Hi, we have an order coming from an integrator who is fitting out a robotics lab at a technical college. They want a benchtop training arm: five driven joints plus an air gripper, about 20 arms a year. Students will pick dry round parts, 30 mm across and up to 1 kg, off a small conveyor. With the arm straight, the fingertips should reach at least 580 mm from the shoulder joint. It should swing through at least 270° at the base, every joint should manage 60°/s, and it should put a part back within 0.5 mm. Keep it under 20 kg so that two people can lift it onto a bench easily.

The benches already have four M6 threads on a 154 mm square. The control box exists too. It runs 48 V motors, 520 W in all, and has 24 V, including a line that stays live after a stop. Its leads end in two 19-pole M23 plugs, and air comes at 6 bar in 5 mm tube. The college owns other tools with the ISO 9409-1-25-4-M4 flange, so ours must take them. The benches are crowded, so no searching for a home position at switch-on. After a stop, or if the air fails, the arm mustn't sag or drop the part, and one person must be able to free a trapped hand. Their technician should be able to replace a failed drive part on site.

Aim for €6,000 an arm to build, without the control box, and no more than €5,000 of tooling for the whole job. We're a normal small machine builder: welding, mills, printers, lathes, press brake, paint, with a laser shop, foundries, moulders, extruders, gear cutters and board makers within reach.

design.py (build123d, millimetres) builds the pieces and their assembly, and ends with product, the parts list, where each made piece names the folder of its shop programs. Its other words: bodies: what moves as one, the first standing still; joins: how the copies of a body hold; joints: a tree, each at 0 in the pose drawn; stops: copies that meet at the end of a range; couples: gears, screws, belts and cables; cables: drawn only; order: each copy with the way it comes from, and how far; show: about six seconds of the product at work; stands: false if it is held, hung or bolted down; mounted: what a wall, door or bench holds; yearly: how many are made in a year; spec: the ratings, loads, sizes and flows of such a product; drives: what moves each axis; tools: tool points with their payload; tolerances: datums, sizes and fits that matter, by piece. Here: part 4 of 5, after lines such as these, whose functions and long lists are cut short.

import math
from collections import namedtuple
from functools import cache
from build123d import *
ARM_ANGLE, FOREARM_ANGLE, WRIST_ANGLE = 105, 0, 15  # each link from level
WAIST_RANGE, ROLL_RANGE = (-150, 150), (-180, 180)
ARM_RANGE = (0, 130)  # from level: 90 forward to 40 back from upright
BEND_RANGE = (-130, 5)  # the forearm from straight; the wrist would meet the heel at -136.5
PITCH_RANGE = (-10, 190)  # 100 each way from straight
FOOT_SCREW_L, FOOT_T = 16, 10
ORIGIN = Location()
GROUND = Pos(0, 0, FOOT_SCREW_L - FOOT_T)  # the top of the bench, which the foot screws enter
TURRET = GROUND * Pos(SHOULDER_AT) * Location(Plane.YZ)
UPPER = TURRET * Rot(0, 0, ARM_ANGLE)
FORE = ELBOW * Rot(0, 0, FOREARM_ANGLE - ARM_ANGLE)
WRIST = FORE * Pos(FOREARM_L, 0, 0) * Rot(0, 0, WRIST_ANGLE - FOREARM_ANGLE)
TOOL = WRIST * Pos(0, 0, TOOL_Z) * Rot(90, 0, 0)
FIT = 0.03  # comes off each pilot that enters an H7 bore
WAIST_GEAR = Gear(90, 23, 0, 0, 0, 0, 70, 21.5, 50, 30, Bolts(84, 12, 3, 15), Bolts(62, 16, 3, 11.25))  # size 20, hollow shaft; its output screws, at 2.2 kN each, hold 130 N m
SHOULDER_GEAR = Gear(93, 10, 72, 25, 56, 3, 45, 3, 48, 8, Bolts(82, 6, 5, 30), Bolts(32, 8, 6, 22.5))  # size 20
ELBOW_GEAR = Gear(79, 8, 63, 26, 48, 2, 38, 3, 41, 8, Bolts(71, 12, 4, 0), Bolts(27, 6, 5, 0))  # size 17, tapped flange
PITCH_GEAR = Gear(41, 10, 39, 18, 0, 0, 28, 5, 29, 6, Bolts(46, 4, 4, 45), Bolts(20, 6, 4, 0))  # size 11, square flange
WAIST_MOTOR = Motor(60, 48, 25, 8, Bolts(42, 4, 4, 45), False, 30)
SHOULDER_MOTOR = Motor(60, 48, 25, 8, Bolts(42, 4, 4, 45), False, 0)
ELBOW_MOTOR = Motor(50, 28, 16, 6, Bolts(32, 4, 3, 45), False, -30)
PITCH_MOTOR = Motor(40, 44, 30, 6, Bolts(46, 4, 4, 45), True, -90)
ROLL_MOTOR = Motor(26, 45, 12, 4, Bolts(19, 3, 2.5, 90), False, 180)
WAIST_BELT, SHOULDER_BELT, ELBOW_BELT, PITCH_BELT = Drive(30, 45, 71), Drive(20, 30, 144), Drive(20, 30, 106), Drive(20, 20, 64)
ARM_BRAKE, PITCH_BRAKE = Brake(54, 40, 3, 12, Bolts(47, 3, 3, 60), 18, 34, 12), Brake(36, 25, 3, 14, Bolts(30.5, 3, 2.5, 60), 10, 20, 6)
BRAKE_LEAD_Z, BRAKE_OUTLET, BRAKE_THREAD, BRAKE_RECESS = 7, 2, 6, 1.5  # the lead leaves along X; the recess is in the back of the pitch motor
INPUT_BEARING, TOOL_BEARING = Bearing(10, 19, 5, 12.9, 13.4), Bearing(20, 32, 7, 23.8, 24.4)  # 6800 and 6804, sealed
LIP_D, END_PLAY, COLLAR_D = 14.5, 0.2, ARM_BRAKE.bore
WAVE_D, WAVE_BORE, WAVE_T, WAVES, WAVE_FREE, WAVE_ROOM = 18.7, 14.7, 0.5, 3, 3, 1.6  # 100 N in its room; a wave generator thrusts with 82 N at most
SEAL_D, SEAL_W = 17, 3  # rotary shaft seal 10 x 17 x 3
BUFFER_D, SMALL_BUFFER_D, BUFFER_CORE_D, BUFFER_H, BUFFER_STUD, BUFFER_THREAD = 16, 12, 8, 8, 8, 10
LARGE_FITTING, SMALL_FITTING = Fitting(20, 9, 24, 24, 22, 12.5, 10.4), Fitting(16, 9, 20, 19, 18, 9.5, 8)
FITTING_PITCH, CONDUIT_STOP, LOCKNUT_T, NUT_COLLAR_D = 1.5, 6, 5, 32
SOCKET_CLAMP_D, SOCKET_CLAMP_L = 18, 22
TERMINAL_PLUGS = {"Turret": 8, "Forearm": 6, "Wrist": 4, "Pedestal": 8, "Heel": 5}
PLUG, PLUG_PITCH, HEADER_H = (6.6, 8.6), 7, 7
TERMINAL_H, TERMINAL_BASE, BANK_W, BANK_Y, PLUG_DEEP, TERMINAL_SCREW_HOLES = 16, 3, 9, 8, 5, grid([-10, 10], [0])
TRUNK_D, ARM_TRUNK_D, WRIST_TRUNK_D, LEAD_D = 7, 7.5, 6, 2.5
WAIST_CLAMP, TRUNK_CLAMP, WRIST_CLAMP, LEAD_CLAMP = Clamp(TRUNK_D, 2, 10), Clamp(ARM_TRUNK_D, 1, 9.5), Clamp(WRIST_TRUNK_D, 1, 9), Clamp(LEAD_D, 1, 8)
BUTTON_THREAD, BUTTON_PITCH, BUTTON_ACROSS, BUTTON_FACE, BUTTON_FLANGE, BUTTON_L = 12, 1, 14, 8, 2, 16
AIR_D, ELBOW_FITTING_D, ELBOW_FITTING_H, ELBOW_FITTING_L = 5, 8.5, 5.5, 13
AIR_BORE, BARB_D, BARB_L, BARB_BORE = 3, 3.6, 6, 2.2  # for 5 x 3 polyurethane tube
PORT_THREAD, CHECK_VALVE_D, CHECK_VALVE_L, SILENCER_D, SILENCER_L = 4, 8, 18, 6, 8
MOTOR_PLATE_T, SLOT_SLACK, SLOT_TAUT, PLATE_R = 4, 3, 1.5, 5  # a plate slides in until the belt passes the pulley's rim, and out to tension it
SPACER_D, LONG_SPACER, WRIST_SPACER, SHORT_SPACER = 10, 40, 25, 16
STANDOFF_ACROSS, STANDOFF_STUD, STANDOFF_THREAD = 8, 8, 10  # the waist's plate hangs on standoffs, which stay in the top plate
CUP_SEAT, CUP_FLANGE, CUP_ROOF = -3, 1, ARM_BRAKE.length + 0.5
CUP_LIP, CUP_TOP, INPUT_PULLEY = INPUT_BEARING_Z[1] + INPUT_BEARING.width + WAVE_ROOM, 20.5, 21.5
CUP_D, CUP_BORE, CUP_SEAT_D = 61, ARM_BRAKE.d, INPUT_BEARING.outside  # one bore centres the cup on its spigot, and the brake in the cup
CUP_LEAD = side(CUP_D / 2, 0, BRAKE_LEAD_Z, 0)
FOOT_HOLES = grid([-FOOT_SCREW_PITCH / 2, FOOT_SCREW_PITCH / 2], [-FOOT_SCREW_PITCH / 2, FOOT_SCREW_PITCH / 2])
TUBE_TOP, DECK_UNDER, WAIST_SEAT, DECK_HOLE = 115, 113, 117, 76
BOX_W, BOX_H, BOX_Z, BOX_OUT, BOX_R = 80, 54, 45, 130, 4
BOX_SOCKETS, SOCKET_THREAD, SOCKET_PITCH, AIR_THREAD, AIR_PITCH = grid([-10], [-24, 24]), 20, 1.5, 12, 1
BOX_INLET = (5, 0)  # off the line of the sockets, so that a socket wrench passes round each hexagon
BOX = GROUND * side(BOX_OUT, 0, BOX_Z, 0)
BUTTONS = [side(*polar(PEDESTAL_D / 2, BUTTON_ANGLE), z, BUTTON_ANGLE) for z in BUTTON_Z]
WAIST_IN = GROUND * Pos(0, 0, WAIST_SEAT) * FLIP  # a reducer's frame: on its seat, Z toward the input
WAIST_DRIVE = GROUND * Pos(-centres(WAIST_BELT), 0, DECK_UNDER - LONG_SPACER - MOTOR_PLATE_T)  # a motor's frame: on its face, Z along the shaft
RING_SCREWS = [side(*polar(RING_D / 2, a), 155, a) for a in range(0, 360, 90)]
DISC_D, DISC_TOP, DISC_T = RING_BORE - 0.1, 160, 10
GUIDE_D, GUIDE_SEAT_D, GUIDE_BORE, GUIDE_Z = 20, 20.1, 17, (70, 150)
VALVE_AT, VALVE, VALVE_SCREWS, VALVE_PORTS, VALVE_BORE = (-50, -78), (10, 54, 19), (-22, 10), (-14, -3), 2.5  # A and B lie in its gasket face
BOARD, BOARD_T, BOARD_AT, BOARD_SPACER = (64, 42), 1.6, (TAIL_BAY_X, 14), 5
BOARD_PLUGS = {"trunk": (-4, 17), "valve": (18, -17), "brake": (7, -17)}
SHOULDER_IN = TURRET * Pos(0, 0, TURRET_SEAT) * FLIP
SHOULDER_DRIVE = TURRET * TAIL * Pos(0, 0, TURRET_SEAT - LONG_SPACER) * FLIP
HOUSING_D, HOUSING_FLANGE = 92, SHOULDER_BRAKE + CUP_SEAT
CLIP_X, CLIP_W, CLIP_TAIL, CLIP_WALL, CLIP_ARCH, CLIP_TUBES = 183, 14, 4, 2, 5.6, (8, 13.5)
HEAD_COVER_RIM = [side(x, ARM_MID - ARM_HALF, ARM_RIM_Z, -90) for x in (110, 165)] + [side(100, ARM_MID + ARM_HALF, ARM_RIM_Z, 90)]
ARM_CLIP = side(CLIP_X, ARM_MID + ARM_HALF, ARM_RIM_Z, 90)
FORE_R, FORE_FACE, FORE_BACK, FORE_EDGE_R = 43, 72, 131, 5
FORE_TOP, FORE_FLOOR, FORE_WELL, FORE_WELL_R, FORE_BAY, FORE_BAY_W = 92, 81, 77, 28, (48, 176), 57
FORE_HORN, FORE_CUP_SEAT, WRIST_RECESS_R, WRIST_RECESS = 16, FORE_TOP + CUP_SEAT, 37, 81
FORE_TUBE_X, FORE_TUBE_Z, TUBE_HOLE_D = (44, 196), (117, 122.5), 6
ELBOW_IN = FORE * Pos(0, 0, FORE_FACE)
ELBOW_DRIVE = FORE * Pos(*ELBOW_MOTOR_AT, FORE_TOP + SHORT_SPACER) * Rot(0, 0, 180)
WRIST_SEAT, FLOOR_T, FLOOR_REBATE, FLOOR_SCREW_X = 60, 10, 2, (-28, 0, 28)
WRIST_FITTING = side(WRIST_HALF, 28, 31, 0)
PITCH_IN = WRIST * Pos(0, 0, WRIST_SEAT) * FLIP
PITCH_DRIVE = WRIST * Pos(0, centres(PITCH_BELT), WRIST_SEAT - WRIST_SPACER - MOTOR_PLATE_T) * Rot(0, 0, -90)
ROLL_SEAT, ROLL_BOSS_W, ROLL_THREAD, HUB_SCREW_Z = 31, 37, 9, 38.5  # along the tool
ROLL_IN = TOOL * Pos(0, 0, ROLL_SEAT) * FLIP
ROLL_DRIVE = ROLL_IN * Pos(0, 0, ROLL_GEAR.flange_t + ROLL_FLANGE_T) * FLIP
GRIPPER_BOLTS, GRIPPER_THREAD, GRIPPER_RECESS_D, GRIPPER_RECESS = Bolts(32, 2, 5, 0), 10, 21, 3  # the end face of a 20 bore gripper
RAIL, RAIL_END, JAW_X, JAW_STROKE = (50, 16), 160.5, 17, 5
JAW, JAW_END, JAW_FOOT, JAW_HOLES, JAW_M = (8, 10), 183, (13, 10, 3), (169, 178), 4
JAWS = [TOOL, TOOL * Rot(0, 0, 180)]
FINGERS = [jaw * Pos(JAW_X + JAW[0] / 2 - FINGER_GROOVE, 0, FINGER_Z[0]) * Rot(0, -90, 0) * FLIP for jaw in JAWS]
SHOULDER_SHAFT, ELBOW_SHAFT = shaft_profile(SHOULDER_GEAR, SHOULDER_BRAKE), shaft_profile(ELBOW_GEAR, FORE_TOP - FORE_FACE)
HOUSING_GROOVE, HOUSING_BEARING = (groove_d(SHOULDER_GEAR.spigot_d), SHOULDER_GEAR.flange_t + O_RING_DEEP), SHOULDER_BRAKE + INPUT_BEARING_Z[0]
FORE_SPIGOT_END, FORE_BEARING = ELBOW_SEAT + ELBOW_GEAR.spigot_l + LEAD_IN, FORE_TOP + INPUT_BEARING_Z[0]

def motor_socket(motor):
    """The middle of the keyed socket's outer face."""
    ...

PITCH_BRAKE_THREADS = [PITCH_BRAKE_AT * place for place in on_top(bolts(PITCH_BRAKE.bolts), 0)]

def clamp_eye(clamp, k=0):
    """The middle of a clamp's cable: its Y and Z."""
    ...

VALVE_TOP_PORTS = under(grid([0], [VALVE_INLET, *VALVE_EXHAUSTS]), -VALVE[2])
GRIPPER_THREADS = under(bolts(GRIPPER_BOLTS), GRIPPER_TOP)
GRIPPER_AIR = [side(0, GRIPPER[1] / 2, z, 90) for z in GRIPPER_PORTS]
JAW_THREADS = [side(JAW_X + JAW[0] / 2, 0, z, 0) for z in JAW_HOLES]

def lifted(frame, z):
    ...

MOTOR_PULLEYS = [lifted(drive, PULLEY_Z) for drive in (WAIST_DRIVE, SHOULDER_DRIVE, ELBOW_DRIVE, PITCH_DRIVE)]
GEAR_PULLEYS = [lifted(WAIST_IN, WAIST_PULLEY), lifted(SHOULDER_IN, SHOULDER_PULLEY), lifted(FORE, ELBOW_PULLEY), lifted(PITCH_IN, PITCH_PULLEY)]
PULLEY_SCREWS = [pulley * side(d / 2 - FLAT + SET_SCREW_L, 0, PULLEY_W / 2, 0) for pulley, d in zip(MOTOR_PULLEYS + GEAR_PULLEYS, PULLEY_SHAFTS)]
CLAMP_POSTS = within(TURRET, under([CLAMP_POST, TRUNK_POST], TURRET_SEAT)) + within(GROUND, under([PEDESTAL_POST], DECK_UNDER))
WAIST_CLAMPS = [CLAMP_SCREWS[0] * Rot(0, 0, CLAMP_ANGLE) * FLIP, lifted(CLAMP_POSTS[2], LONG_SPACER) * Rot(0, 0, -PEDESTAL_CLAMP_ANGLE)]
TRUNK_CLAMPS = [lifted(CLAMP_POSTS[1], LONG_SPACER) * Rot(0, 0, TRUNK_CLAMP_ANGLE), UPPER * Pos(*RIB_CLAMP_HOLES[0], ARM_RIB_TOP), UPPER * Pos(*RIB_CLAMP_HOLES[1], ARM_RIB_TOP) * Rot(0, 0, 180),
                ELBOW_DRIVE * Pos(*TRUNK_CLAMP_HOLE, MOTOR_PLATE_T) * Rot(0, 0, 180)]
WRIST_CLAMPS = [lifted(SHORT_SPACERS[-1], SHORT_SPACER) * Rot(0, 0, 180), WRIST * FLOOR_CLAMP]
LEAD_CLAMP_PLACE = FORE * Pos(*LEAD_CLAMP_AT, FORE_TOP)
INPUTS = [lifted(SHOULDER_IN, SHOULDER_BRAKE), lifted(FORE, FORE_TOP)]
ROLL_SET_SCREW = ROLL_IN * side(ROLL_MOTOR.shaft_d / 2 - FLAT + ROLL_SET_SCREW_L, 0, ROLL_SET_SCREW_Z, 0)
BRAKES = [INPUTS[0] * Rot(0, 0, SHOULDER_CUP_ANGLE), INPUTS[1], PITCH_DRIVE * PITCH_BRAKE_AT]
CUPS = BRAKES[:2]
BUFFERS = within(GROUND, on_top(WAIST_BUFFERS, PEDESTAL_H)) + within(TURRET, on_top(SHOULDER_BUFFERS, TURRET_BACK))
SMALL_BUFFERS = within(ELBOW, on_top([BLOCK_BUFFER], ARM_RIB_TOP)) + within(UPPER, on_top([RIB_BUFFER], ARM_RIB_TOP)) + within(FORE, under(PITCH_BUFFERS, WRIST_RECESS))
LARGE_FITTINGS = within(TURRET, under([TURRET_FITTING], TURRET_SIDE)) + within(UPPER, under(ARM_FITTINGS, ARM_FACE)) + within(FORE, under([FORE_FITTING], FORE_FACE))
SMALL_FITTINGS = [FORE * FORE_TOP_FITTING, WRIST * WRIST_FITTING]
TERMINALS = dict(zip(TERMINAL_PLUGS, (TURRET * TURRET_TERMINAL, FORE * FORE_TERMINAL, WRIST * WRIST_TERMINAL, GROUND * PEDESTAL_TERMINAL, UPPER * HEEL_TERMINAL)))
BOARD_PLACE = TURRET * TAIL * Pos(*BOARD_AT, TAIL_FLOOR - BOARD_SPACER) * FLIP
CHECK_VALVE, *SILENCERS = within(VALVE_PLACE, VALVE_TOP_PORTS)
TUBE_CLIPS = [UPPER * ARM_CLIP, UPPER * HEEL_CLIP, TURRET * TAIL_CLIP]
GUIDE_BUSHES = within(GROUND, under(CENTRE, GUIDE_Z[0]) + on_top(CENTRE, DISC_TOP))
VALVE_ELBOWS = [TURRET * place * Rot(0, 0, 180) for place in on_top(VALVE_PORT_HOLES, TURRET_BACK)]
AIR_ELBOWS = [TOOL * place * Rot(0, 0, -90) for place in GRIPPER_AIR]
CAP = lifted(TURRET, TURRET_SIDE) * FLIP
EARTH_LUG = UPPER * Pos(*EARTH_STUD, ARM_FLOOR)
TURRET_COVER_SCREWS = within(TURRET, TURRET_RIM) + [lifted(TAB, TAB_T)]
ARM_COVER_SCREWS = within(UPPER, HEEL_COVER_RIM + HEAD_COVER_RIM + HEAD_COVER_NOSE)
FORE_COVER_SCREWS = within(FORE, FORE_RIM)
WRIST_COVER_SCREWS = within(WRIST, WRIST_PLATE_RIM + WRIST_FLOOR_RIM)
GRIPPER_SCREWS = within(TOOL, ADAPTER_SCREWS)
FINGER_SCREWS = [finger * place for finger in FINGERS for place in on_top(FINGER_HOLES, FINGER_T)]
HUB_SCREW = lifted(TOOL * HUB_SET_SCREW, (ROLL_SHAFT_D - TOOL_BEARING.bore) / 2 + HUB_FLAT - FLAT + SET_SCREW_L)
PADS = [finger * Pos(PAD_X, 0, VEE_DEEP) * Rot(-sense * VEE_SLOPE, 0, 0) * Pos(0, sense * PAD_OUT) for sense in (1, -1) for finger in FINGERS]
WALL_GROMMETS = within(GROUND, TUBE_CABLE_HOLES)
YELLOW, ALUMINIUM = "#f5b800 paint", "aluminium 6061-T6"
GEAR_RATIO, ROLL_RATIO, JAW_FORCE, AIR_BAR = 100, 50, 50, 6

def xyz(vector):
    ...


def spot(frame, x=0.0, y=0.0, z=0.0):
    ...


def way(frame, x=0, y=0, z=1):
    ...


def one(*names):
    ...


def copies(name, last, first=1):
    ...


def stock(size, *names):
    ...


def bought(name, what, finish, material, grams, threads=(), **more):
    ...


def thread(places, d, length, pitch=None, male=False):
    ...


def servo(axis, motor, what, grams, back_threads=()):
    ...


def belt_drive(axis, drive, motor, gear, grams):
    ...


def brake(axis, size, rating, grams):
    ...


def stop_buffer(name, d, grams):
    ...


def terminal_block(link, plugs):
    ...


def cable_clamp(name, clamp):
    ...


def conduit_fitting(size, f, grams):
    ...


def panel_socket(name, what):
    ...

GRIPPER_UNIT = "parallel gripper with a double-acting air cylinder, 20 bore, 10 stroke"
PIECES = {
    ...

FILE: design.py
    **servo("Shoulder", SHOULDER_MOTOR, "flat brushless servo motor 48 V 200 W, 0.54 N m", (400, 150)),
    **servo("Elbow", ELBOW_MOTOR, "flat brushless servo motor 48 V 70 W, 0.18 N m", (190, 60)),
    **servo("Pitch", PITCH_MOTOR, "brushless servo motor 48 V 30 W, 0.095 N m, rear shaft", (190, 60), thread(PITCH_BRAKE_THREADS, PITCH_BRAKE.bolts.m, BRAKE_THREAD)),
    **servo("Roll", ROLL_MOTOR, "brushless servo motor 48 V 20 W, 0.05 N m", (90, 30)),
    **belt_drive("Waist", WAIST_BELT, WAIST_MOTOR, WAIST_GEAR, (20, 25, 5)), **belt_drive("Shoulder", SHOULDER_BELT, SHOULDER_MOTOR, SHOULDER_GEAR, (8, 20, 10)),
    **belt_drive("Elbow", ELBOW_BELT, ELBOW_MOTOR, ELBOW_GEAR, (9, 20, 7)), **belt_drive("Pitch", PITCH_BELT, PITCH_MOTOR, PITCH_GEAR, (9, 9, 4)),
    **brake("Shoulder", ARM_BRAKE, "0.6 N m, 24 V 6 W", (120, 20)), **brake("Elbow", ARM_BRAKE, "0.6 N m, 24 V 6 W", (120, 20)), **brake("Pitch", PITCH_BRAKE, "0.06 N m, 24 V 3 W", (50, 8)),
    **conduit_fitting("Large", LARGE_FITTING, 9), **conduit_fitting("Small", SMALL_FITTING, 6),
    **panel_socket("Power socket", "keyed M23 panel socket, thread M20 x 1.5, 19 poles, 8 A, with cable clamp"),
    **panel_socket("Signal socket", "keyed M23 panel socket, thread M20 x 1.5, 19 poles, screened, coded unlike the power socket, with cable clamp"),
    **bought("Air inlet", "push-in bulkhead union M12 x 1 for 5 mm tube", "nickel", "brass C360", 14, thread([ORIGIN], AIR_THREAD, 12, AIR_PITCH, True)),
    **bought("Air elbow", "push-in elbow M5 for 5 mm tube", "black plastic", "PBT-GF30", 3, thread([ORIGIN], 5, 4, male=True)),
    **bought("Valve elbow", "adjustable barbed elbow M5 for 5 x 3 tube, 9.5 high", "nickel", "brass C360", 4, thread([ORIGIN], 5, PORT_THREAD, male=True)),
    **bought("Gripper valve", "5/2 solenoid valve 24 V 0.5 W, 10 wide, spring return, P, EA and EB in M5 ports, A and B through its gasket, with keyed socket", "light grey plastic", "PBT-GF30", 35,
             thread(VALVE_TOP_PORTS, 5, PORT_THREAD + 1)),
    **bought("Check valve", "push-in non-return fitting M5 for 5 mm tube", "nickel", "brass C360", 5, thread([ORIGIN], 5, PORT_THREAD, male=True)),
    **bought("Silencer", "sintered exhaust silencer M5", "brass", "brass C360", 2, thread([ORIGIN], 5, PORT_THREAD, male=True)),
    **{name: piece for link, plugs in TERMINAL_PLUGS.items() for name, piece in terminal_block(link, plugs).items()},
    **bought("Release button", "flush push button M12 x 1, momentary, 1 make contact 36 V 2 A, with a two-core lead", "stainless steel", "stainless steel 304", 7,
             thread([ORIGIN], BUTTON_THREAD, BUTTON_L / 2, BUTTON_PITCH, True)),
    **stop_buffer("Buffer", BUFFER_D, 1.4), **stop_buffer("Small buffer", SMALL_BUFFER_D, 0.6),
    **cable_clamp("Cable clamp", WAIST_CLAMP), **cable_clamp("Trunk clamp", TRUNK_CLAMP), **cable_clamp("Wrist clamp", WRIST_CLAMP), **cable_clamp("Lead clamp", LEAD_CLAMP),
    **bought("Standoff", "hexagon standoff M4 x 40, male and female", "zinc steel", "free-cutting steel 11SMnPb30", 17,
             thread([ORIGIN], 4, STANDOFF_STUD, male=True) + thread([Pos(0, 0, LONG_SPACER)], 4, STANDOFF_THREAD)),

    **bought("Wave washer", f"nested wave washer for a 19 bearing, {WAVE_D} x {WAVE_BORE}, {WAVE_FREE} high when free, 100 N at {WAVE_ROOM}", "steel", "spring steel", 0.4, flexible=True),
    **bought("End washer", "large washer ISO 7093 M4, 4.3 x 12 x 1", "zinc steel", "mild steel S235", 0.8),
    **bought("Shaft seal", "rotary shaft seal 10 x 17 x 3, steel case, NBR lip", "black rubber", "rubber NBR", 1),
    **bought("Finger pad", "nitrile strip 8 x 1.5, cut to 22 with one end skived", "grey rubber", "rubber NBR", 0.4),
    **bought("Guide bush", "nylon cable bush 17 x 15.4", "white plastic", "PA6", 0.4),
    **bought("Wall grommet", "rubber sleeve grommet 18 x 15", "black rubber", "rubber EPDM", 1),
    **bought("Grommet", "rubber sleeve grommet 8 x 5", "black rubber", "rubber EPDM", 0.3),
    **bought("Earth lug", "crimp ring terminal M4", "tin", "copper", 1),
    **bought("Board spacer", "nylon spacer 6 x 3.2 x 5", "white plastic", "PA6", 0.1),
    **bought("Gripper body", GRIPPER_UNIT, "aluminium", ALUMINIUM, 150, thread(GRIPPER_THREADS, GRIPPER_BOLTS.m, GRIPPER_THREAD) + thread(GRIPPER_AIR, 5, 5.5)),
    **bought("Gripper rail", GRIPPER_UNIT, "stainless steel", "stainless steel 420", 49),
    **bought("Gripper jaw", GRIPPER_UNIT, "stainless steel", "stainless steel 420", 18, thread(JAW_THREADS, JAW_M, JAW[0])),

    # Screws and set screws that clamp metal go in with thread lock; those through plastic have a nylon patch. The bearings are sealed.
    **stock("BEARING 6800", "Input bearing outer ring", "Input bearing inner ring"), **stock("BEARING 6804", "Tool bearing outer ring", "Tool bearing inner ring"),
    **stock("ORING 56x1.5", "Shoulder O-ring"), **stock("ORING 53x1.5", "Elbow O-ring"),
    **stock("ISO2338 8x20", "Stop pin"), **stock("ISO2338 6x16", "Turret dowel"), **stock("ISO2338 4x10", "Flange dowel"),
    **stock("ISO4032 M4", "Earth nut"), **stock("ISO4026 M3x4", "Pulley set screw"), **stock("ISO4026 M4x4", "Tool set screw"), **stock("ISO4026 M2.5x3", "Roll set screw"),
    **stock("ISO7380 M3x8", "Ring screw", "Turret cover screw", "Shoulder cap screw", "Arm cover screw", "Forearm cover screw", "Wrist cover screw", "Terminal screw", "Gripper screw"),
    **stock("ISO7380 M3x10", "Clip screw", "Elbow motor screw", "Guard screw"), **stock("ISO7380 M3x12", "Board screw"), **stock("ISO7380 M4x12", "Finger screw"),
    **stock("ISO7380 M4x10", "Waist motor screw", "Shoulder motor screw", "Pitch motor screw"), **stock("ISO7380 M6x16", "Foot screw"), **stock("ISO7380 M3x6", "Bottom screw"),
    **stock("ISO4762 M2.5x8", "Roll motor screw", "Pitch brake screw"), **stock("ISO4762 M3x8", "Shoulder brake screw", "Elbow brake screw"),
    **stock("ISO4762 M3x25", "Waist output screw", "Valve screw"), **stock("ISO4762 M3x30", "Waist case screw"), **stock("ISO4762 M3x35", "Roll case screw"),
    **stock("ISO4762 M4x8", "Adapter screw", "Forearm clamp screw"), **stock("ISO4762 M4x10", "End screw"), **stock("ISO4762 M5x12", "Gripper plate screw"),
    **stock("ISO4762 M4x12", "Block screw", "Earth stud", "Floor screw", "Waist post screw", "Shoulder cup screw", "Dog screw", "Arm clamp screw", "Wrist clamp screw"),
    **stock("ISO4762 M4x16", "Elbow case screw", "Pitch case screw", "Pitch output screw"),
    **stock("ISO4762 M4x20", "Elbow cup screw", "Tool end screw"), **stock("ISO4762 M4x25", "Forearm post screw"), **stock("ISO4762 M4x30", "Elbow post screw"), **stock("ISO4762 M4x35", "Pitch post screw"),
    **stock("ISO4762 M4x50", "Box screw", "Clamp screw", "Shoulder post screw"), **stock("ISO4762 M5x20", "Elbow output screw"), **stock("ISO4762 M5x35", "Shoulder case screw"),
    **stock("ISO4762 M6x20", "Bracket post screw", "Shoulder output screw"), **stock("ISO4762 M6x25", "Bracket foot screw"),
}


# ---------------------------------------------------------------- What moves as one
def buffer(k, name="Buffer"):
    return [f"{name}-{k}", f"{name} core-{k}"]


def small_buffer(k):
    return buffer(k, "Small buffer")


def terminal(link):
    k = list(TERMINAL_PLUGS).index(link) + 1
    return [f"{link} terminal block-1"] + copies("Terminal screw", 2 * k, 2 * k - 1)


def clip(k):
    return [f"Tube clip-{k}", f"Clip screw-{k}"]


def input_stage(k, axis):
    return (one(f"{axis} O-ring", f"{axis} brake") + [f"Shaft seal-{k}", f"Bearing cup-{k}", f"Grommet-{k}", f"Wave washer-{k}"] + copies(f"{axis} brake screw", 3) + copies(f"{axis} cup screw", 3)
            + copies("Input bearing outer ring", 2 * k, 2 * k - 1))


def motor_mount(axis):
    return one(f"{axis} motor plate", f"{axis} motor", f"{axis} belt") + copies(f"{axis} motor screw", 4) + copies(f"{axis} post screw", 4)


def belt_rotors(k, axis, shaft=(), rotor=()):
    return {f"{axis.lower()} rotor": one(f"{axis} rotor", f"{axis} motor pulley") + [f"Pulley set screw-{k}", *rotor],
            f"{axis.lower()} input": one(f"{axis} wave generator", f"{axis} input pulley") + [f"Pulley set screw-{k + 4}", *shaft]}


BODIES = {
    "base": one("Foot"),
    "turret": one("Waist reducer output", "Turret disc", "Guide tube", "Waist ring", "Turret dowel", "Turret plate", "Turret cover", "Cover tab", "Shoulder cap", "Junction board", "Gripper valve",
                  "Check valve", "Shoulder reducer case", "Input housing", "Stop pin", "Large conduit fitting", "Large locknut", "Cable clamp", "Trunk clamp")
    + copies("Waist output screw", WAIST_GEAR.output.count) + copies("Ring screw", 4) + copies("Turret bracket", 2) + copies("Bracket foot screw", 4) + copies("Bracket post screw", 4) + copies("Turret cover screw", 5)
    + copies("Shoulder cap screw", 3) + copies("Board spacer", 4) + copies("Board screw", 4) + copies("Valve screw", 2) + copies("Silencer", 2) + copies("Shoulder case screw", 6)
    + copies("Guide bush", 2) + copies("Long spacer", 6) + copies("Clamp screw", 2) + input_stage(1, "Shoulder") + buffer(3) + buffer(4) + copies("Valve elbow", 2) + clip(3) + motor_mount("Shoulder") + terminal("Turret"),
    "upper arm": one("Shoulder reducer output", "Upper arm frame", "Heel cover", "Front head cover", "Rear head cover", "Stop block", "Earth stud", "Earth lug", "Earth nut", "Elbow reducer output")
    + copies("Shoulder output screw", 8) + copies("Arm cover screw", 8) + copies("Block screw", 4) + copies("Elbow output screw", 6) + small_buffer(1) + small_buffer(2)
    + copies("Large conduit fitting", 3, 2) + ["Stop pin-2"] + clip(1) + clip(2) + terminal("Heel") + copies("Trunk clamp", 3, 2) + copies("Arm clamp screw", 2),
    "forearm": one("Elbow reducer case", "Stop dog", "Forearm frame", "Forearm cover", "Pitch reducer output", "Small conduit fitting", "Small locknut", "Wrist clamp", "Lead clamp", "Forearm post screw")
    + copies("Elbow case screw", 7) + copies("Dog screw", 2) + copies("Short spacer", 5) + copies("Forearm cover screw", 4) + copies("Pitch output screw", 6) + copies("Forearm clamp screw", 2)
    + input_stage(2, "Elbow") + small_buffer(3) + small_buffer(4) + ["Large conduit fitting-4", "Trunk clamp-4"] + motor_mount("Elbow") + terminal("Forearm"),
    "wrist": one("Pitch reducer case", "Pitch brake", "Wrist plate", "Wrist floor", "Wrist cover", "Roll reducer case", "Roll motor flange", "Roll motor", "Tool bearing outer ring", "Pitch belt guard",
                 "Wrist clamp screw")
    + copies("Pitch case screw", 4) + copies("Pitch brake screw", 3) + copies("Wrist spacer", 4) + copies("Floor screw", 3) + copies("Wrist cover screw", 5) + copies("Roll motor screw", 3)
    + copies("Roll case screw", 4) + ["Stop pin-3", "Small conduit fitting-2", "Small locknut-2", "Wrist clamp-2"] + copies("Guard screw", 2) + motor_mount("Pitch") + terminal("Wrist"),
    "tool": one("Roll reducer output", "Tool bearing inner ring", "Tool shaft", "Tool end screw", "Tool set screw", "Flange dowel", "Gripper adapter", "Gripper plate", "Gripper body", "Gripper rail")
    + copies("Adapter screw", 4) + copies("Gripper plate screw", 2) + copies("Gripper screw", 2) + copies("Air elbow", 2),
    "front jaw": ["Gripper jaw-1", "Finger-1", "Finger pad-1", "Finger pad-3"] + copies("Finger screw", 2),
    "rear jaw": ["Gripper jaw-2", "Finger-2", "Finger pad-2", "Finger pad-4"] + copies("Finger screw", 4, 3),
    **belt_rotors(1, "Waist"),
    **belt_rotors(2, "Shoulder", one("Shoulder shaft", "Shoulder brake disc", "End washer", "End screw") + copies("Input bearing inner ring", 2)),
    **belt_rotors(3, "Elbow", one("Elbow shaft", "Elbow brake disc") + ["End washer-2", "End screw-2"] + copies("Input bearing inner ring", 4, 3)),
    **belt_rotors(4, "Pitch", rotor=one("Pitch brake disc")),
    "roll rotor": one("Roll rotor", "Roll wave generator", "Roll set screw"),
}

JOINS = [
    ["Foot-1", "Pedestal tube-1", "weld"], ["Pedestal tube-1", "Top plate-1", "weld"],  # TIG; the upper seam is ground flush
    ["Guide tube-1", "Turret disc-1", "glue"], ["Cover tab-1", "Turret cover-1", "glue"],  # epoxy
    ["Stop pin-1", "Turret disc-1", "press"], ["Stop pin-2", "Upper arm frame-1", "press"], ["Stop pin-3", "Wrist plate-1", "press"], ["Turret dowel-1", "Turret disc-1", "press"],
    ["Flange dowel-1", "Gripper adapter-1", "press"],  # an h8 pin, which slides in the flange's H7 hole; retaining compound keeps it in the adapter
    *[[f"Input bearing inner ring-{k}", f"{axis} shaft-1", "press"] for k, axis in enumerate(("Shoulder", "Shoulder", "Elbow", "Elbow"), 1)],
    *[[f"Grommet-{k}", f"Bearing cup-{k}", "press"] for k in (1, 2)],
    ["Shaft seal-1", "Input housing-1", "press"], ["Shaft seal-2", "Forearm frame-1", "press"], ["Guide bush-1", "Guide tube-1", "press"], ["Guide bush-2", "Turret disc-1", "press"],
    ["Tool bearing outer ring-1", "Wrist floor-1", "press"], ["Large locknut-1", "Turret cover-1", "glue"],
    *[[grommet, "Pedestal tube-1", "press"] for grommet in copies("Wall grommet", 3)], *[[f"Finger pad-{k}", f"Finger-{2 - k % 2}", "glue"] for k in (1, 2, 3, 4)],
    *[[*pair, "glue"] for k in (1, 2, 3, 4) for pair in (buffer(k), small_buffer(k))],  # sold with the jacket bonded on
]


def hinge(name, on, moves, frame, travel=None, pose=0, sense=1):
    return {"name": name, "type": "hinge", "on": on, "moves": moves, "at": spot(frame), "axis": way(frame, z=sense), **({"range": [end - pose for end in travel]} if travel else {})}


def rotors(axis, on, drive, gear, sense=1):
    return [hinge(f"{axis} rotor", on, f"{axis} rotor", drive, sense=sense), hinge(f"{axis} input", on, f"{axis} input", gear[0], sense=gear[1])]


def strain_wave(axis, ratio, follower="input"):
    return {"follows": f"{axis.lower()} {follower}", "drive": axis.lower(), "ratio": ratio, "between": one(f"{axis} wave generator", f"{axis} reducer output"), "unit": True}


def belt_stage(axis):
    return {"follows": f"{axis.lower()} rotor", "drive": f"{axis.lower()} input", "between": one(f"{axis} motor pulley", f"{axis} input pulley"), "belt": f"{axis} belt-1"}


def servo_drive(axis, rated, peak, speed, braked=False):
    return {"joint": axis.lower(), "by": one(f"{axis} motor", f"{axis} rotor"), "rated": rated, "peak": peak, "speed": speed, "brake": braked}


JAW_NAMES = ("front jaw", "rear jaw")
# The ranges are the controller's, which also keeps the tool off the pedestal and the bench. The encoders count whole turns with the power off, so no axis is homed,
# and the ranges hold from the moment it is switched on. A buffer stands a little past each end, but for the roll, which like the last axis of most arms has none.
JOINTS = [
    hinge("waist", "base", "turret", lifted(GROUND, WAIST_SEAT), WAIST_RANGE),
    hinge("shoulder", "turret", "upper arm", TURRET, ARM_RANGE, ARM_ANGLE),
    hinge("elbow", "upper arm", "forearm", ELBOW_IN, BEND_RANGE, FOREARM_ANGLE - ARM_ANGLE),
    hinge("pitch", "forearm", "wrist", lifted(WRIST, WRIST_SEAT), PITCH_RANGE, WRIST_ANGLE - FOREARM_ANGLE),
    hinge("roll", "wrist", "tool", lifted(TOOL, ROLL_SEAT), ROLL_RANGE),
    *[{"name": name, "type": "slide", "on": "tool", "moves": name, "at": spot(place, JAW_X, 0, RAIL_END), "axis": way(place, -1, 0, 0), "range": [0, JAW_STROKE]} for name, place in zip(JAW_NAMES, JAWS)],
    *rotors("waist", "base", WAIST_DRIVE, (WAIST_IN, -1)), *rotors("shoulder", "turret", SHOULDER_DRIVE, (SHOULDER_IN, -1), -1),
    *rotors("elbow", "forearm", ELBOW_DRIVE, (ELBOW_IN, 1)), *rotors("pitch", "wrist", PITCH_DRIVE, (PITCH_IN, -1)),
    hinge("roll rotor", "wrist", "roll rotor", ROLL_DRIVE),
]


# ---------------------------------------------------------------- Order of assembly
def put(names, frame=None, sense=1, travel=60):
    return {"put": names, **({"from": way(frame, z=sense), "travel": travel} if frame else {})}


def each(name, places, first=1, sense=1, travel=20):
    return [put([f"{name}-{k}"], place, sense, travel) for k, place in enumerate(places, first)]


def group(name, steps, frame, sense=1, travel=100):
    return [{"group": name, "steps": steps}, put([f"@{name}"], frame, sense, travel)]


def reducer_body(axis):
    return one(f"{axis} reducer case", f"{axis} reducer output")


def reducer_unit(axis):
    return reducer_body(axis) + one(f"{axis} wave generator")


def bearing(k):
    return [f"Input bearing inner ring-{k}", f"Input bearing outer ring-{k}"]


def fit_pulley(name, k):
    return [put(one(name), (MOTOR_PULLEYS + GEAR_PULLEYS)[k - 1], travel=40), put([f"Pulley set screw-{k}"], PULLEY_SCREWS[k - 1], travel=12)]


def fit_motor(k, axis, drive, sense, spacers, more=()):
    """The motor is built up on its plate, the belt is laid on, and the plate is pulled back on its slots and screwed down."""
    steps = [put(one(f"{axis} motor plate")), put(one(f"{axis} motor", f"{axis} rotor"), drive, -1, 30), put(copies(f"{axis} motor screw", 4), drive, travel=20), *fit_pulley(f"{axis} motor pulley", k), *more]
    belt = {"put": one(f"{axis} belt"), "in_place": "wound"}  # it is endless, and is looped over the pulleys while the plate is loose
    return [put(spacers, drive, sense, 130), *group(f"{axis.lower()} motor", steps, drive, sense, 130), belt, put(copies(f"{axis} post screw", 4), drive, sense, 130)]


def fit_shaft(k, axis):
    """Both bearings are pressed on at the bench, with the brake between them. The shaft goes through its seal, and takes its wave generator while the reducer is still open."""
    stage = INPUTS[k - 1]
    shaft = [put(one(f"{axis} shaft")), put(bearing(2 * k - 1), stage, -1), put(one(f"{axis} brake", f"{axis} brake disc"), stage), put(bearing(2 * k), stage)]
    return [*group(f"{axis.lower()} shaft", shaft, stage), *[put([name], stage, -1, 30) for name in (f"{axis} wave generator-1", f"End washer-{k}", f"End screw-{k}")]]


def fit_cup(k, axis):
    stage = INPUTS[k - 1]
    return [put([f"Wave washer-{k}"], stage), put([f"Bearing cup-{k}"], stage), put(copies(f"{axis} cup screw", 3), stage), put(copies(f"{axis} brake screw", 3), stage),
            put([f"Grommet-{k}"], CUPS[k - 1] * CUP_LEAD, travel=6)]


def fit_buffers(*numbers):
    return [put(buffer(k), BUFFERS[k - 1], travel=20) for k in numbers]


def fit_small_buffers(*numbers):
    return [put(small_buffer(k), SMALL_BUFFERS[k - 1], travel=20) for k in numbers]


def fit_clip(k):
    return [put([name], TUBE_CLIPS[k - 1], travel=20) for name in clip(k)]


def fit_terminal(link, travel=60):
    return [put(terminal(link)[:1], TERMINALS[link], travel=travel), put(terminal(link)[1:], TERMINALS[link], travel=travel)]


def fit_clamp(frame, *names, travel=20):
    """Its post, if it has one, the clip with its cable in it, and the screw."""
    return [put([name], frame, travel=travel) for name in names]


def fit_gland(k):
    return [put([f"Small conduit fitting-{k}"], SMALL_FITTINGS[k - 1], travel=20), put([f"Small locknut-{k}"], SMALL_FITTINGS[k - 1], -1, 12)]


PEDESTAL_STEPS = [
    put(one("Foot")), put(one("Pedestal tube"), GROUND), put(one("Top plate"), GROUND), *fit_buffers(1, 2), *each("Wall grommet", WALL_GROMMETS), *each("Release button", BUTTONS),
    *group("waist reducer", [put(reducer_unit("Waist")), *fit_pulley("Waist input pulley", 5)], WAIST_IN, travel=160), put(copies("Waist case screw", 12), WAIST_IN, travel=130),
    *fit_motor(1, "Waist", WAIST_DRIVE, -1, copies("Standoff", 4)), *fit_terminal("Pedestal", 130), put(one("Connector box"), BOX),
    *group("connector plate", [put(one("Connector plate")), put(one("Power socket", "Signal socket", "Air inlet"), BOX)], BOX), put(copies("Box screw", 2), BOX),
    *group("turret disc", [put(one("Turret disc")), put(one("Guide tube", "Stop pin"), GROUND, -1), put(one("Turret dowel"), GROUND), *each("Guide bush", GUIDE_BUSHES)], GROUND),
    put(copies("Waist output screw", WAIST_GEAR.output.count), GROUND), put(one("Waist ring"), GROUND), *each("Ring screw", RING_SCREWS),
    put(copies("Turret bracket", 2), GROUND), put(copies("Bracket foot screw", 4), GROUND),
]
TURRET_STEPS = [
    put(one("Turret plate")), *fit_buffers(3, 4), put(copies("Valve elbow", 2), TURRET), put(reducer_body("Shoulder"), SHOULDER_IN), put(one("Shoulder O-ring"), SHOULDER_IN),
    *group("input housing", [put(one("Input housing")), put(["Shaft seal-1"], SHOULDER_IN, -1), *fit_shaft(1, "Shoulder")], SHOULDER_IN), put(copies("Shoulder case screw", 6), SHOULDER_IN),
    *fit_cup(1, "Shoulder"), *fit_pulley("Shoulder input pulley", 6),
    put(copies("Board spacer", 4), BOARD_PLACE), put(one("Junction board"), BOARD_PLACE), put(copies("Board screw", 4), BOARD_PLACE), *fit_terminal("Turret"),
    *fit_motor(2, "Shoulder", SHOULDER_DRIVE, 1, copies("Long spacer", 4)),
    *group("valve", [put(one("Gripper valve")), put(one("Check valve") + copies("Silencer", 2), CHECK_VALVE)], CHECK_VALVE), put(copies("Valve screw", 2), TURRET, -1),
]
TURRET_COVER_STEPS = [
    put(one("Turret cover")), put(one("Shoulder cap"), CAP), put(copies("Shoulder cap screw", 3), CAP, -1, 80), put(one("Cover tab"), GROUND, -1), put(one("Large locknut"), TURRET),
]
UPPER_ARM_STEPS = [
    put(one("Upper arm frame")), put(["Stop pin-2"], UPPER, -1), *fit_terminal("Heel"),
    put(one("Stop block"), UPPER), put(copies("Block screw", 4) + one("Earth stud"), UPPER, -1),
    *fit_small_buffers(1, 2), put(one("Earth lug"), UPPER), put(one("Earth nut"), UPPER),
]
ROLL_MOTOR_STEPS = [
    put(one("Roll motor flange")), put(one("Roll motor", "Roll rotor"), ROLL_DRIVE, -1), put(copies("Roll motor screw", 3), ROLL_DRIVE),
    put(one("Roll wave generator"), ROLL_DRIVE, travel=30), put(one("Roll set screw"), ROLL_SET_SCREW, travel=12),
]
ADAPTER_STEPS = [put(one("Gripper adapter")), put(one("Flange dowel"), TOOL, -1)]  # the dowel is pressed in on the bench, so that no force goes through the reducer or the bearing
ROLL_STEPS = [
    put(one("Wrist floor")), put(one("Tool bearing outer ring", "Tool bearing inner ring"), TOOL), put(reducer_body("Roll"), ROLL_IN),
    *group("roll motor", ROLL_MOTOR_STEPS, ROLL_IN), put(copies("Roll case screw", 4), ROLL_IN),
    put(one("Tool shaft"), TOOL), put(one("Tool end screw"), TOOL), put(one("Tool set screw"), HUB_SCREW, travel=20),
]
PITCH_BRAKE_STEPS = [put(one("Pitch brake", "Pitch brake disc"), BRAKES[2]), put(copies("Pitch brake screw", 3), BRAKES[2])]
WRIST_STEPS = [
    put(one("Wrist plate")), put(["Stop pin-3"], WRIST), *group("pitch reducer", [put(reducer_unit("Pitch")), *fit_pulley("Pitch input pulley", 8)], PITCH_IN),
    put(copies("Pitch case screw", 4), PITCH_IN), *fit_terminal("Wrist"), *fit_motor(4, "Pitch", PITCH_DRIVE, -1, copies("Wrist spacer", 4), PITCH_BRAKE_STEPS),
    *group("roll drive", ROLL_STEPS, WRIST, -1, 120), put(copies("Floor screw", 3), WRIST),
    put(one("Pitch belt guard"), WRIST * WRIST_FITTING), put(copies("Guard screw", 2), WRIST, -1, 100),
]
FOREARM_STEPS = [
    put(one("Forearm frame")), put(one("Elbow O-ring") + ["Shaft seal-2"], FORE, -1), *fit_small_buffers(3, 4),
    *fit_shaft(2, "Elbow"), put(reducer_body("Elbow"), FORE, -1), put(copies("Elbow case screw", 7), FORE), *fit_cup(2, "Elbow"), *fit_pulley("Elbow input pulley", 7),
    put(one("Stop dog"), FORE, -1), put(copies("Dog screw", 2), FORE, -1), *fit_terminal("Forearm"), *fit_motor(3, "Elbow", ELBOW_DRIVE, 1, copies("Short spacer", 4)),
    *group("wrist", WRIST_STEPS, FORE, -1), put(copies("Pitch output screw", 6), FORE),
]
GRIPPER_STEPS = [
    put(one("Gripper body", "Gripper rail") + copies("Gripper jaw", 2)), *each("Air elbow", AIR_ELBOWS), *each("Finger", FINGERS), *each("Finger screw", FINGER_SCREWS),
    *each("Finger pad", PADS, sense=-1, travel=10), put(one("Gripper plate"), TOOL, -1), put(copies("Gripper plate screw", 2), TOOL, -1),
]
# The whole arm is built with its covers off, and its zeros are pinned. The harness is five finished and tested leads: two trunks for the waist, and one for each conduit, which brings
# its conduit and both glands with it. Their plugs, which are staggered along the cores, go through the guide tube and the glands' holes one by one. Each lead is plugged in and clamped
# at both ends. Then the covers close, the last glands are screwed home, and the pedestal is shut. For a new waist belt, the trunks are unplugged and unclamped in the pedestal,
# the air line is drawn from its inlet, and the belt is passed over their ends.
ORDER = [
    *PEDESTAL_STEPS, *group("turret", TURRET_STEPS, GROUND), put(copies("Bracket post screw", 4), TURRET),
    *group("upper arm", UPPER_ARM_STEPS, UPPER), put(copies("Shoulder output screw", 8), UPPER),
    *group("forearm", FOREARM_STEPS, FORE), put(copies("Elbow output screw", 6), UPPER, -1),
    *group("gripper adapter", ADAPTER_STEPS, TOOL, travel=60), put(copies("Adapter screw", 4), TOOL), *group("gripper", GRIPPER_STEPS, TOOL, travel=30), *each("Gripper screw", GRIPPER_SCREWS),
    *fit_clamp(CLAMP_POSTS[2], "Long spacer-7", "Cable clamp-2", "Clamp screw-3", travel=130), *fit_clamp(CLAMP_POSTS[0], "Long spacer-5", "Cable clamp-1", "Clamp screw-1", travel=60),
    put(copies("Large conduit fitting", 3, 2), UPPER, -1), *fit_clamp(CLAMP_POSTS[1], "Long spacer-6", "Trunk clamp-1", "Clamp screw-2", travel=60),
    *fit_clamp(UPPER, "Trunk clamp-2", "Arm clamp screw-1", "Trunk clamp-3", "Arm clamp screw-2"),
    *fit_clamp(FORE, "Trunk clamp-4", "Forearm clamp screw-1", "Lead clamp-1", "Forearm clamp screw-2", travel=60),
    *fit_clamp(FORE, "Short spacer-5", "Wrist clamp-1", "Forearm post screw-1", travel=60), *fit_clamp(WRIST_CLAMPS[1], "Wrist clamp-2", "Wrist clamp screw-1"),
    *group("wrist cover", [put(one("Wrist cover")), *fit_gland(2)], WRIST, -1, 120), *each("Wrist cover screw", WRIST_COVER_SCREWS),
    *group("forearm cover", [put(one("Forearm cover")), *fit_gland(1)], FORE), *each("Forearm cover screw", FORE_COVER_SCREWS),
    put(one("Heel cover"), UPPER), put(one("Front head cover"), UPPER * HEAD_COVER_RIM[0]), put(one("Rear head cover"), UPPER * ARM_CLIP),
    *each("Arm cover screw", ARM_COVER_SCREWS), put(["Large conduit fitting-4"], FORE, -1), *fit_clip(1), *fit_clip(2), *fit_clip(3),
    *group("turret cover", TURRET_COVER_STEPS, TURRET, -1), *each("Turret cover screw", TURRET_COVER_SCREWS), put(one("Large conduit fitting"), TURRET, -1),
    put(one("Bottom cover"), GROUND, -1), put(copies("Bottom screw", 4), GROUND, -1),
    *[{"put": [f"Foot screw-{k}"], "path": [[0, 0, 2 * FOOT_SCREW_L], [2 * x, 2 * y, 0]]} for k, (x, y) in enumerate(FOOT_HOLES, 1)],
]


# ---------------------------------------------------------------- Cables and air tubes
def cable(d, finish, *legs, hangs=False):
    """A leg is a body, a frame and the corners in it. Corners are rounded: to a few diameters in a lead, and as far as they go in a hose."""
    bodies, corners = zip(*[(body, (frame * Pos(point)).position) for body, frame, *points in legs for point in points])
    runs = [b - a for a, b in zip(corners, corners[1:])]
    ways = [run.normalized() for run in runs]
    turns = [0, *[(v - u).length / (v + u).length for u, v in zip(ways, ways[1:])], 0]  # tangent of half of each bend
    through = [(bodies[0], corners[0], ways[0])]
    for k in range(1, len(runs)):
        r = min(*[runs[j].length / max(turns[j] + turns[j + 1], 0.01) for j in (k - 1, k)], HOSE_BEND if hangs else LEAD_BEND * d)
        u, v, cut = ways[k - 1], ways[k], r * turns[k]
        arc = [(corners[k] - u * cut, u), (corners[k] + (v - u) * cut / (2 + (u + v).length), (u + v).normalized()), (corners[k] + v * cut, v)]
        for point, heading in arc[bodies[k - 1] != bodies[k]:3 - (bodies[k + 1] != bodies[k])]:
            if min((point - through[-1][1]).length, (point - corners[-1]).length) > d / 2:
                through.append((bodies[k], point, heading))
    through.append((bodies[-1], corners[-1], ways[-1]))
    return {"d": d, "finish": finish, "through": [[body, xyz(point), xyz(heading)] for body, point, heading in through]}


def spliced(first, *others):
    """One cable through several runs; a trunk follows its conduits."""
    return {**first, "through": first["through"] + [point for run in others for point in run["through"][1:]]}


def along(body, place, *heights, x=0.0, y=0.0):
    """A leg on the axis of a socket or gland."""
    return (body, place, *[(x, y, z) for z in heights])


def to_motor(body, drive, motor, out, y=0.0):
    return along(body, drive * motor_socket(motor), out, 0, y=y)


def to_terminal(body, link, plug, bank, out, aside=0.0):
    return along(body, TERMINALS[link], out, TERMINAL_H - PLUG_DEEP, x=(plug - (TERMINAL_PLUGS[link] + 1) / 2) * PLUG_PITCH, y=bank * BANK_Y + aside)


def to_brake(body, k, brake, out):
    return (body, BRAKES[k], (out, 0, BRAKE_LEAD_Z), (brake.coil_d / 2 + BRAKE_OUTLET, 0, BRAKE_LEAD_Z))


def in_clamp(body, frame, clamp, *xs, place=0):
    return (body, frame, *[(x, *clamp_eye(clamp, place)) for x in xs])


def to_board(plug, out, x=0.0):
    return along("turret", BOARD_PLACE * Pos(BOARD_PLUGS[plug]), out, BOARD_T, x=x)


def back(leg):
    return (*leg[:2], *reversed(leg[2:]))


def air_tube(k):
    """From the valve, by a loop of slack between the clips on the tail and the heel, up the back of the upper arm, over the elbow, through the forearm and round its nose to the gripper."""
    shift, z, out = (CLIP_TUBES[1] - CLIP_TUBES[0]) * k, FORE_TUBE_Z[1 - k], ELBOW_FITTING_L - 6
    in_clip = lambda body, n, place, *ys: (body, TUBE_CLIPS[n], *[(CLIP_TUBES[place], y, CLIP_ARCH / 2) for y in ys])
    return cable(AIR_D, "clear", ("turret", VALVE_ELBOWS[k], (ELBOW_FITTING_L - BARB_L, 0, ELBOW_FITTING_H), (ELBOW_FITTING_L, 0, ELBOW_FITTING_H), (36 - shift, 0, ELBOW_FITTING_H)),
                 in_clip("turret", 2, 1 - k, 32 + shift, 9, -CLIP_W), ("turret", TURRET, (shift - 204, shift - 40, 17), (shift - 204, 13 - shift, 19)),
                 ("upper arm", TURRET, (-128 - shift, 17 - shift, 32), (-92 - shift, -48, 37 - shift)), in_clip("upper arm", 1, k, 28, 7, -90),
                 in_clip("upper arm", 0, k, 40, -18),
                 ("upper arm", GROUND, (42 - shift, -126, 505)), ("forearm", GROUND, (50 - 1.5 * shift, -126, 570), (72 - 1.5 * shift, -102, 606)),
                 ("forearm", FORE, (FORE_TUBE_X[0], 56, z), (FORE_TUBE_X[0], FORE_R, z), *[(x, TUBE_WAY, z) for x in FORE_TUBE_X], (FORE_TUBE_X[1], FORE_R, z), (FORE_TUBE_X[1], 80, z),
                  (310 + shift, 76, z), (318 + 2 * shift, -60 - 2 * shift, z)),
                 ("tool", AIR_ELBOWS[k], (75, 0, 30), (45, 0, ELBOW_FITTING_H), (ELBOW_FITTING_L, 0, ELBOW_FITTING_H), (out, 0, ELBOW_FITTING_H)), hangs=True)


def from_socket(k, out, down):
    """From the clamp of the power or the signal socket, through its grommet."""
    return along("base", BOX * Pos(BOX_SOCKETS[k]), MOTOR_PLATE_T - SOCKET_CLAMP_L, out - BOX_OUT, x=down)


def up_the_waist(way, *loop):
    """Round a loop of slack on the pedestal's floor, and up the guide tube."""
    return [("base", GROUND, *loop, (*way, 12), (*way, GUIDE_Z[0])), ("turret", GROUND, (*way, GUIDE_Z[1]))]


LEAD_BEND, HOSE_BEND, TUBE_WAY = 3.5, 90, 26.5
SHOULDER_LEAD_D, WAIST_LEAD_D, WRIST_LEAD_D, ELBOW_LEAD_D, BOARD_LEAD_D, ENCODER_LEAD_D, WIRE_D = 6, 5, 4.5, 4, 4, 3.5, 1.4
CONDUIT_D, WRIST_CONDUIT_D = 12, 9  # with bores of 9.5 and 7
BLACK, GREY, ORANGE, RED, BLUE, EARTH = "black rubber", "grey plastic", "orange plastic", "red plastic", "blue plastic", "green plastic"
POWER_WAY, SIGNAL_WAY, AIR_WAY = (3.6, 1.4), (-3.6, 1.4), (0, -4.5)  # side by side in the guide tube
AIR_Z = BOX_Z - BOX_INLET[0]
IN, OUT = 1, -1  # the banks of a terminal block
SHOULDER_CONDUIT = cable(CONDUIT_D, BLACK, along("turret", LARGE_FITTINGS[0], CONDUIT_STOP, 62), ("turret", GROUND, (-200, 0, 250)), ("upper arm", GROUND, (-186, -4, 323)),
                         along("upper arm", LARGE_FITTINGS[1], 70, CONDUIT_STOP), hangs=True)
ELBOW_CONDUIT = cable(CONDUIT_D, BLACK, along("upper arm", LARGE_FITTINGS[2], CONDUIT_STOP, 18, 30), ("upper arm", GROUND, (-62, -42, 422), (-84, 2, 444)), ("forearm", GROUND, (-54, 47, 476)),
                      along("forearm", LARGE_FITTINGS[3], 72, CONDUIT_STOP), hangs=True)
WRIST_CONDUIT = cable(WRIST_CONDUIT_D, BLACK, along("forearm", SMALL_FITTINGS[0], CONDUIT_STOP, 18, 45), ("forearm", GROUND, (104, 168, 602)), ("wrist", GROUND, (72, 300, 594)),
                      along("wrist", SMALL_FITTINGS[1], 92, 18, CONDUIT_STOP), hangs=True)

# The control box stands apart. It holds five servo drivers, the supplies and a two-channel stop circuit, whose contactors cut the 48 V and the 24 V with its commands, and short the motors.
# No mains reaches the arm. Each driver has a fuse of its own.
# 48 V, 12 A (25 A peak), by the power socket (15 phases and earth, 16 of 19 poles): a three-phase driver for each motor;
#   1 mm2 cores to the waist and shoulder (8 A peak), 0.5 to the elbow (5 A), 0.25 to pitch and roll (2 A).
# 5 V, 1 A, by the signal socket: five absolute encoders. Each has one screened RS-485 pair to its driver, which also reads the rotor's angle from it, so there are no Hall lines.
# 24 V, 3 A, by the signal socket to the junction board, which fuses it at 1.1 A. It has a transistor each for the brakes of shoulder and elbow (0.25 A), for that of the pitch (0.13 A),
#   and for the valve (0.02 A). The brakes' coils run down into 24 V Zener diodes, so that they close fast.
# 24 V, 1 A, from ahead of the stop contactors, to the three release buttons on the pedestal. While one is held, it powers the board through a diode and lifts its own brake only.
#   The drives stay dead, and the shorted motor lets the link move slowly; the valve stays at rest. The waist and the roll have no brake, and are pushed by hand.
#   The signal socket's 19 poles: 5 pairs, 5 V and 0 V, 24 V and 0 V, 4 commands, the release supply; the screens go by its shell.
# Earth: each motor's lead has a core to its case, which is screwed bare to its link; the upper arm has no motor, and has a stud.
# Trunks and leads are loose, fine-stranded ETFE cores in a braided sleeve; each is drawn as one round cable
# The cores are 1.7 (1 mm2), 1.4 (0.5), 1.1 (0.25) and 0.9 (0.14) across, and a screened pair 2. A bundle is 1.2 x the root of their squares, and 0.6 for the sleeve:
#   power trunk     4 x 1.7, 3 x 1.4, 6 x 1.1            6.6    3 plugs at each end
#   signal trunk    4 pairs, 4 x 1.1, 7 x 0.9            6.8    4 plugs
#   arm trunks      4 x 1.4, 6 x 1.1, 3 pairs, 5 x 0.9   7.3    5 plugs; the cores fill 35% of the conduit
#   wrist trunk     7 x 1.1, 2 pairs, 4 x 0.9            5.9    3 plugs; the cores fill 40% of the conduit
#   board lead      2 x 1.1, 10 x 0.9, without sleeve    3.9
#   shoulder lead   4 x 1.7, 1 pair, 2 x 0.9             5.6    pitch and roll leads, with 4 x 1.1: 4.5
#   waist lead      4 x 1.7                              4.7    elbow lead, with 4 x 1.4: 4; their encoder leads: 3.4
# The waist's twist spreads over 0.43 m of loose cores, from the clamp in the pedestal to the clamp in the turret, in nylon bushes.
# Each trunk that flexes is clamped at both ends, between its gland and its plugs. Under each cover that carries a gland it has a loop of slack, so that the cover comes off
#   far enough to undo the clamp; a wall in the turret's and the forearm's cover, and a guard in the wrist, keep the loops off the belts.
# Air at 0.6 MPa goes from the inlet up the guide tube and through a check valve to the valve, which vents by two silencers. Its spring position shuts the jaws,
#   so that neither a stop nor a loss of air drops the work.
CABLES = [
    cable(TRUNK_D, ORANGE, from_socket(0, 90, -3), to_terminal("base", "Pedestal", 8, IN, 55)),
    cable(TRUNK_D, GREY, from_socket(1, 84, -3), to_terminal("base", "Pedestal", 2, IN, 55)),
    cable(TRUNK_D, ORANGE, back(to_terminal("base", "Pedestal", 7, OUT, 28)), in_clamp("base", WAIST_CLAMPS[1], WAIST_CLAMP, 12, -18),
          *up_the_waist(POWER_WAY, (-46, -86, 81), (-1, -65, 26), (75, -74, 12)), ("turret", GROUND, (*POWER_WAY, 180)),
          in_clamp("turret", WAIST_CLAMPS[0], WAIST_CLAMP, 24, -37, place=1), to_terminal("turret", "Turret", 5, IN, 20)),
    cable(TRUNK_D, GREY, back(to_terminal("base", "Pedestal", 5, OUT, 25)), ("base", GROUND, (76, -35, 70)), in_clamp("base", WAIST_CLAMPS[1], WAIST_CLAMP, 15, -17, place=1),
          *up_the_waist(SIGNAL_WAY, (-29, -57, 21), (-42, -51, 10), (-99, -10, 12)), ("turret", GROUND, (*SIGNAL_WAY, 177)),
          in_clamp("turret", WAIST_CLAMPS[0], WAIST_CLAMP, 32, -10), to_terminal("turret", "Turret", 3, IN, 55)),

    cable(AIR_D, BLUE, ("base", GROUND, (BOX_OUT - 6, 0, AIR_Z), (70, 0, AIR_Z), (30, AIR_WAY[1] - 1, AIR_Z), (*AIR_WAY, AIR_Z), (*AIR_WAY, 80)),
          ("turret", GROUND, (*AIR_WAY, DISC_TOP), (*AIR_WAY, 178)), ("turret", TURRET, (-19, -85, -55)), along("turret", CHECK_VALVE, 35, CHECK_VALVE_L - 6)),
    cable(WAIST_LEAD_D, ORANGE, from_socket(0, 50, 3.5), ("base", GROUND, (36, 36, 54)), to_motor("base", WAIST_DRIVE, WAIST_MOTOR, 30, -3)),
    cable(ENCODER_LEAD_D, GREY, from_socket(1, 60, 3.5), ("base", GROUND, (25, 48, 56)), to_motor("base", WAIST_DRIVE, WAIST_MOTOR, 30, 3)),
    cable(LEAD_D, RED, along("base", GROUND * BUTTONS[0], 1 - BUTTON_L, -24), ("base", GROUND, (72, 27, 53)), to_terminal("base", "Pedestal", 1, OUT, 41, 3)),
    cable(LEAD_D, RED, along("base", GROUND * BUTTONS[1], 1 - BUTTON_L, -28), ("base", GROUND, (67, 32, 74)), to_terminal("base", "Pedestal", 1, OUT, 33, 0)),
    cable(LEAD_D, RED, along("base", GROUND * BUTTONS[2], 1 - BUTTON_L, -24), ("base", GROUND, (76, 27, 96)), to_terminal("base", "Pedestal", 1, OUT, 12, -3)),

    cable(SHOULDER_LEAD_D, ORANGE, back(to_terminal("turret", "Turret", 3, OUT, 36)), to_motor("turret", SHOULDER_DRIVE, SHOULDER_MOTOR, 20)),
    cable(BOARD_LEAD_D, GREY, back(to_terminal("turret", "Turret", 7, OUT, 28)), to_board("trunk", 21)),
    cable(LEAD_D, GREY, back(to_board("brake", 26)), to_brake("turret", 0, ARM_BRAKE, 50)),
    cable(WIRE_D, RED, back(to_board("valve", 12, 2)), ("turret", TURRET, (VALVE_AT[0] - 1, -30, -12), (VALVE_AT[0] - 1, VALVE_AT[1] + VALVE[1] / 2, -12))),
    cable(WIRE_D, BLUE, back(to_board("valve", 14, -2)), ("turret", TURRET, (VALVE_AT[0] + 1, -30, -14), (VALVE_AT[0] + 1, VALVE_AT[1] + VALVE[1] / 2, -14))),

    SHOULDER_CONDUIT, ELBOW_CONDUIT,
    spliced(cable(ARM_TRUNK_D, BLACK, back(to_terminal("turret", "Turret", 8, OUT, 27)), ("turret", TURRET, (-51, -46, -31)), in_clamp("turret", TRUNK_CLAMPS[0], TRUNK_CLAMP, -22, 13),
                  ("turret", TURRET, (129, 18, -141), (27, -89, -16)), along("turret", LARGE_FITTINGS[0], -36, CONDUIT_STOP)),
            SHOULDER_CONDUIT,
            cable(ARM_TRUNK_D, BLACK, along("upper arm", LARGE_FITTINGS[1], CONDUIT_STOP, -22), in_clamp("upper arm", TRUNK_CLAMPS[1], TRUNK_CLAMP, 10, -12),
                  to_terminal("upper arm", "Heel", 2, OUT, 43))),
    spliced(cable(ARM_TRUNK_D, BLACK, back(to_terminal("upper arm", "Heel", 2, IN, 42)), in_clamp("upper arm", TRUNK_CLAMPS[2], TRUNK_CLAMP, 12, -74),
                  along("upper arm", LARGE_FITTINGS[2], -24, CONDUIT_STOP)),
            ELBOW_CONDUIT,
            cable(ARM_TRUNK_D, BLACK, along("forearm", LARGE_FITTINGS[3], CONDUIT_STOP, -11), ("forearm", FORE, (69, -37, 130)),
                  in_clamp("forearm", TRUNK_CLAMPS[3], TRUNK_CLAMP, -10, 17), to_terminal("forearm", "Forearm", 5, IN, 35))),
    cable(WIRE_D, EARTH, along("upper arm", LARGE_FITTINGS[1], 0, -20, y=-4.4), ("upper arm", EARTH_LUG, (34, 0, 12), (26, 0, 2), (14, 0, 2))),

    cable(ELBOW_LEAD_D, ORANGE, back(to_terminal("forearm", "Forearm", 4, OUT, 43)), ("forearm", FORE, (140, 21, 124), (74, 21, 124)), to_motor("forearm", ELBOW_DRIVE, ELBOW_MOTOR, 18, 3)),
    cable(ENCODER_LEAD_D, GREY, back(to_terminal("forearm", "Forearm", 5, OUT, 38)), ("forearm", FORE, (140, 21, 119), (80, 21, 119)), to_motor("forearm", ELBOW_DRIVE, ELBOW_MOTOR, 16, -3)),
    cable(LEAD_D, GREY, back(to_terminal("forearm", "Forearm", 1, OUT, 26)), ("forearm", FORE, (162, -32, 104), (146, -24, 95), (121, -29, 95)),
          in_clamp("forearm", LEAD_CLAMP_PLACE, LEAD_CLAMP, 34, -20), to_brake("forearm", 1, ARM_BRAKE, 46)),

    WRIST_CONDUIT,
    spliced(cable(WRIST_TRUNK_D, BLACK, back(to_terminal("forearm", "Forearm", 2, OUT, 31)), in_clamp("forearm", WRIST_CLAMPS[0], WRIST_CLAMP, 12, -34),
                  ("forearm", FORE, (244, 16, 109)), along("forearm", SMALL_FITTINGS[0], -27, CONDUIT_STOP)),
            WRIST_CONDUIT,
            cable(WRIST_TRUNK_D, BLACK, along("wrist", SMALL_FITTINGS[1], CONDUIT_STOP, -34), ("wrist", WRIST, (27, -15, 5), (18, -38, -22)),
                  in_clamp("wrist", WRIST_CLAMPS[1], WRIST_CLAMP, -12, 28), ("wrist", WRIST, (-34, 10, 3)), to_terminal("wrist", "Wrist", 2, IN, 47))),
    cable(WRIST_LEAD_D, ORANGE, back(to_terminal("wrist", "Wrist", 3, OUT, 39)), to_motor("wrist", PITCH_DRIVE, PITCH_MOTOR, 17)),
    cable(WRIST_LEAD_D, ORANGE, back(to_terminal("wrist", "Wrist", 1, OUT, 12)), to_motor("wrist", ROLL_DRIVE, ROLL_MOTOR, 1)),
    cable(LEAD_D, GREY, back(to_terminal("wrist", "Wrist", 2, OUT, 78)), to_brake("wrist", 2, PITCH_BRAKE, 28)),
    air_tube(0), air_tube(1),
]


def reach(waist, shoulder, elbow, roll, seconds):
    """A move that keeps the tool upright."""
    return {"move": {"waist": waist, "shoulder": shoulder, "elbow": elbow, "pitch": -WRIST_ANGLE - shoulder - elbow, "roll": roll}, "seconds": seconds}


def air(start, end):
    return {"of": "air", "bar": AIR_BAR, "in": start, "out": end, "bore": 2}


def grip(travel):
    return {"move": {name: travel for name in JAW_NAMES}, "seconds": 0.3}


def held(datum, *features):
    return {"general": "ISO 2768-mK", "datums": [datum], "features": list(features)}


def face_at(r, z):
    return {"at": [-r, 0, z], "place": 0.05}


def collar_length(profile):
    r = (INPUT_BEARING.bore + COLLAR_D) / 4
    return held([-r, 0, profile[6][1]], face_at(r, profile[5][1]))


# Three lengths set the room of each wave washer. Together they stray by 0.15, of the 1.4 by which it is squeezed.
SHOULDER_R = (SEAL_D + INPUT_BEARING.outside) / 4
TOLERANCES = {
    "Input housing": held([-CUP_D / 2 + 1, 0, HOUSING_FLANGE], face_at(SHOULDER_R, HOUSING_BEARING)),
    "Forearm frame": held([-CUP_D / 2 + 1, 0, FORE_CUP_SEAT], face_at(SHOULDER_R, FORE_BEARING), {"at": [(CUP_BORE - FIT) / 2, 0, FORE_TOP + CUP_SEAT / 2], "size": "h7"}),
    "Bearing cup": held([-CUP_D / 2 + 1, 0, CUP_SEAT], face_at(SHOULDER_R, CUP_LIP), {"at": [CUP_SEAT_D / 2, 0, (CUP_ROOF + CUP_LIP) / 2], "size": "H7"}),
    "Shoulder shaft": collar_length(SHOULDER_SHAFT), "Elbow shaft": collar_length(ELBOW_SHAFT),
}
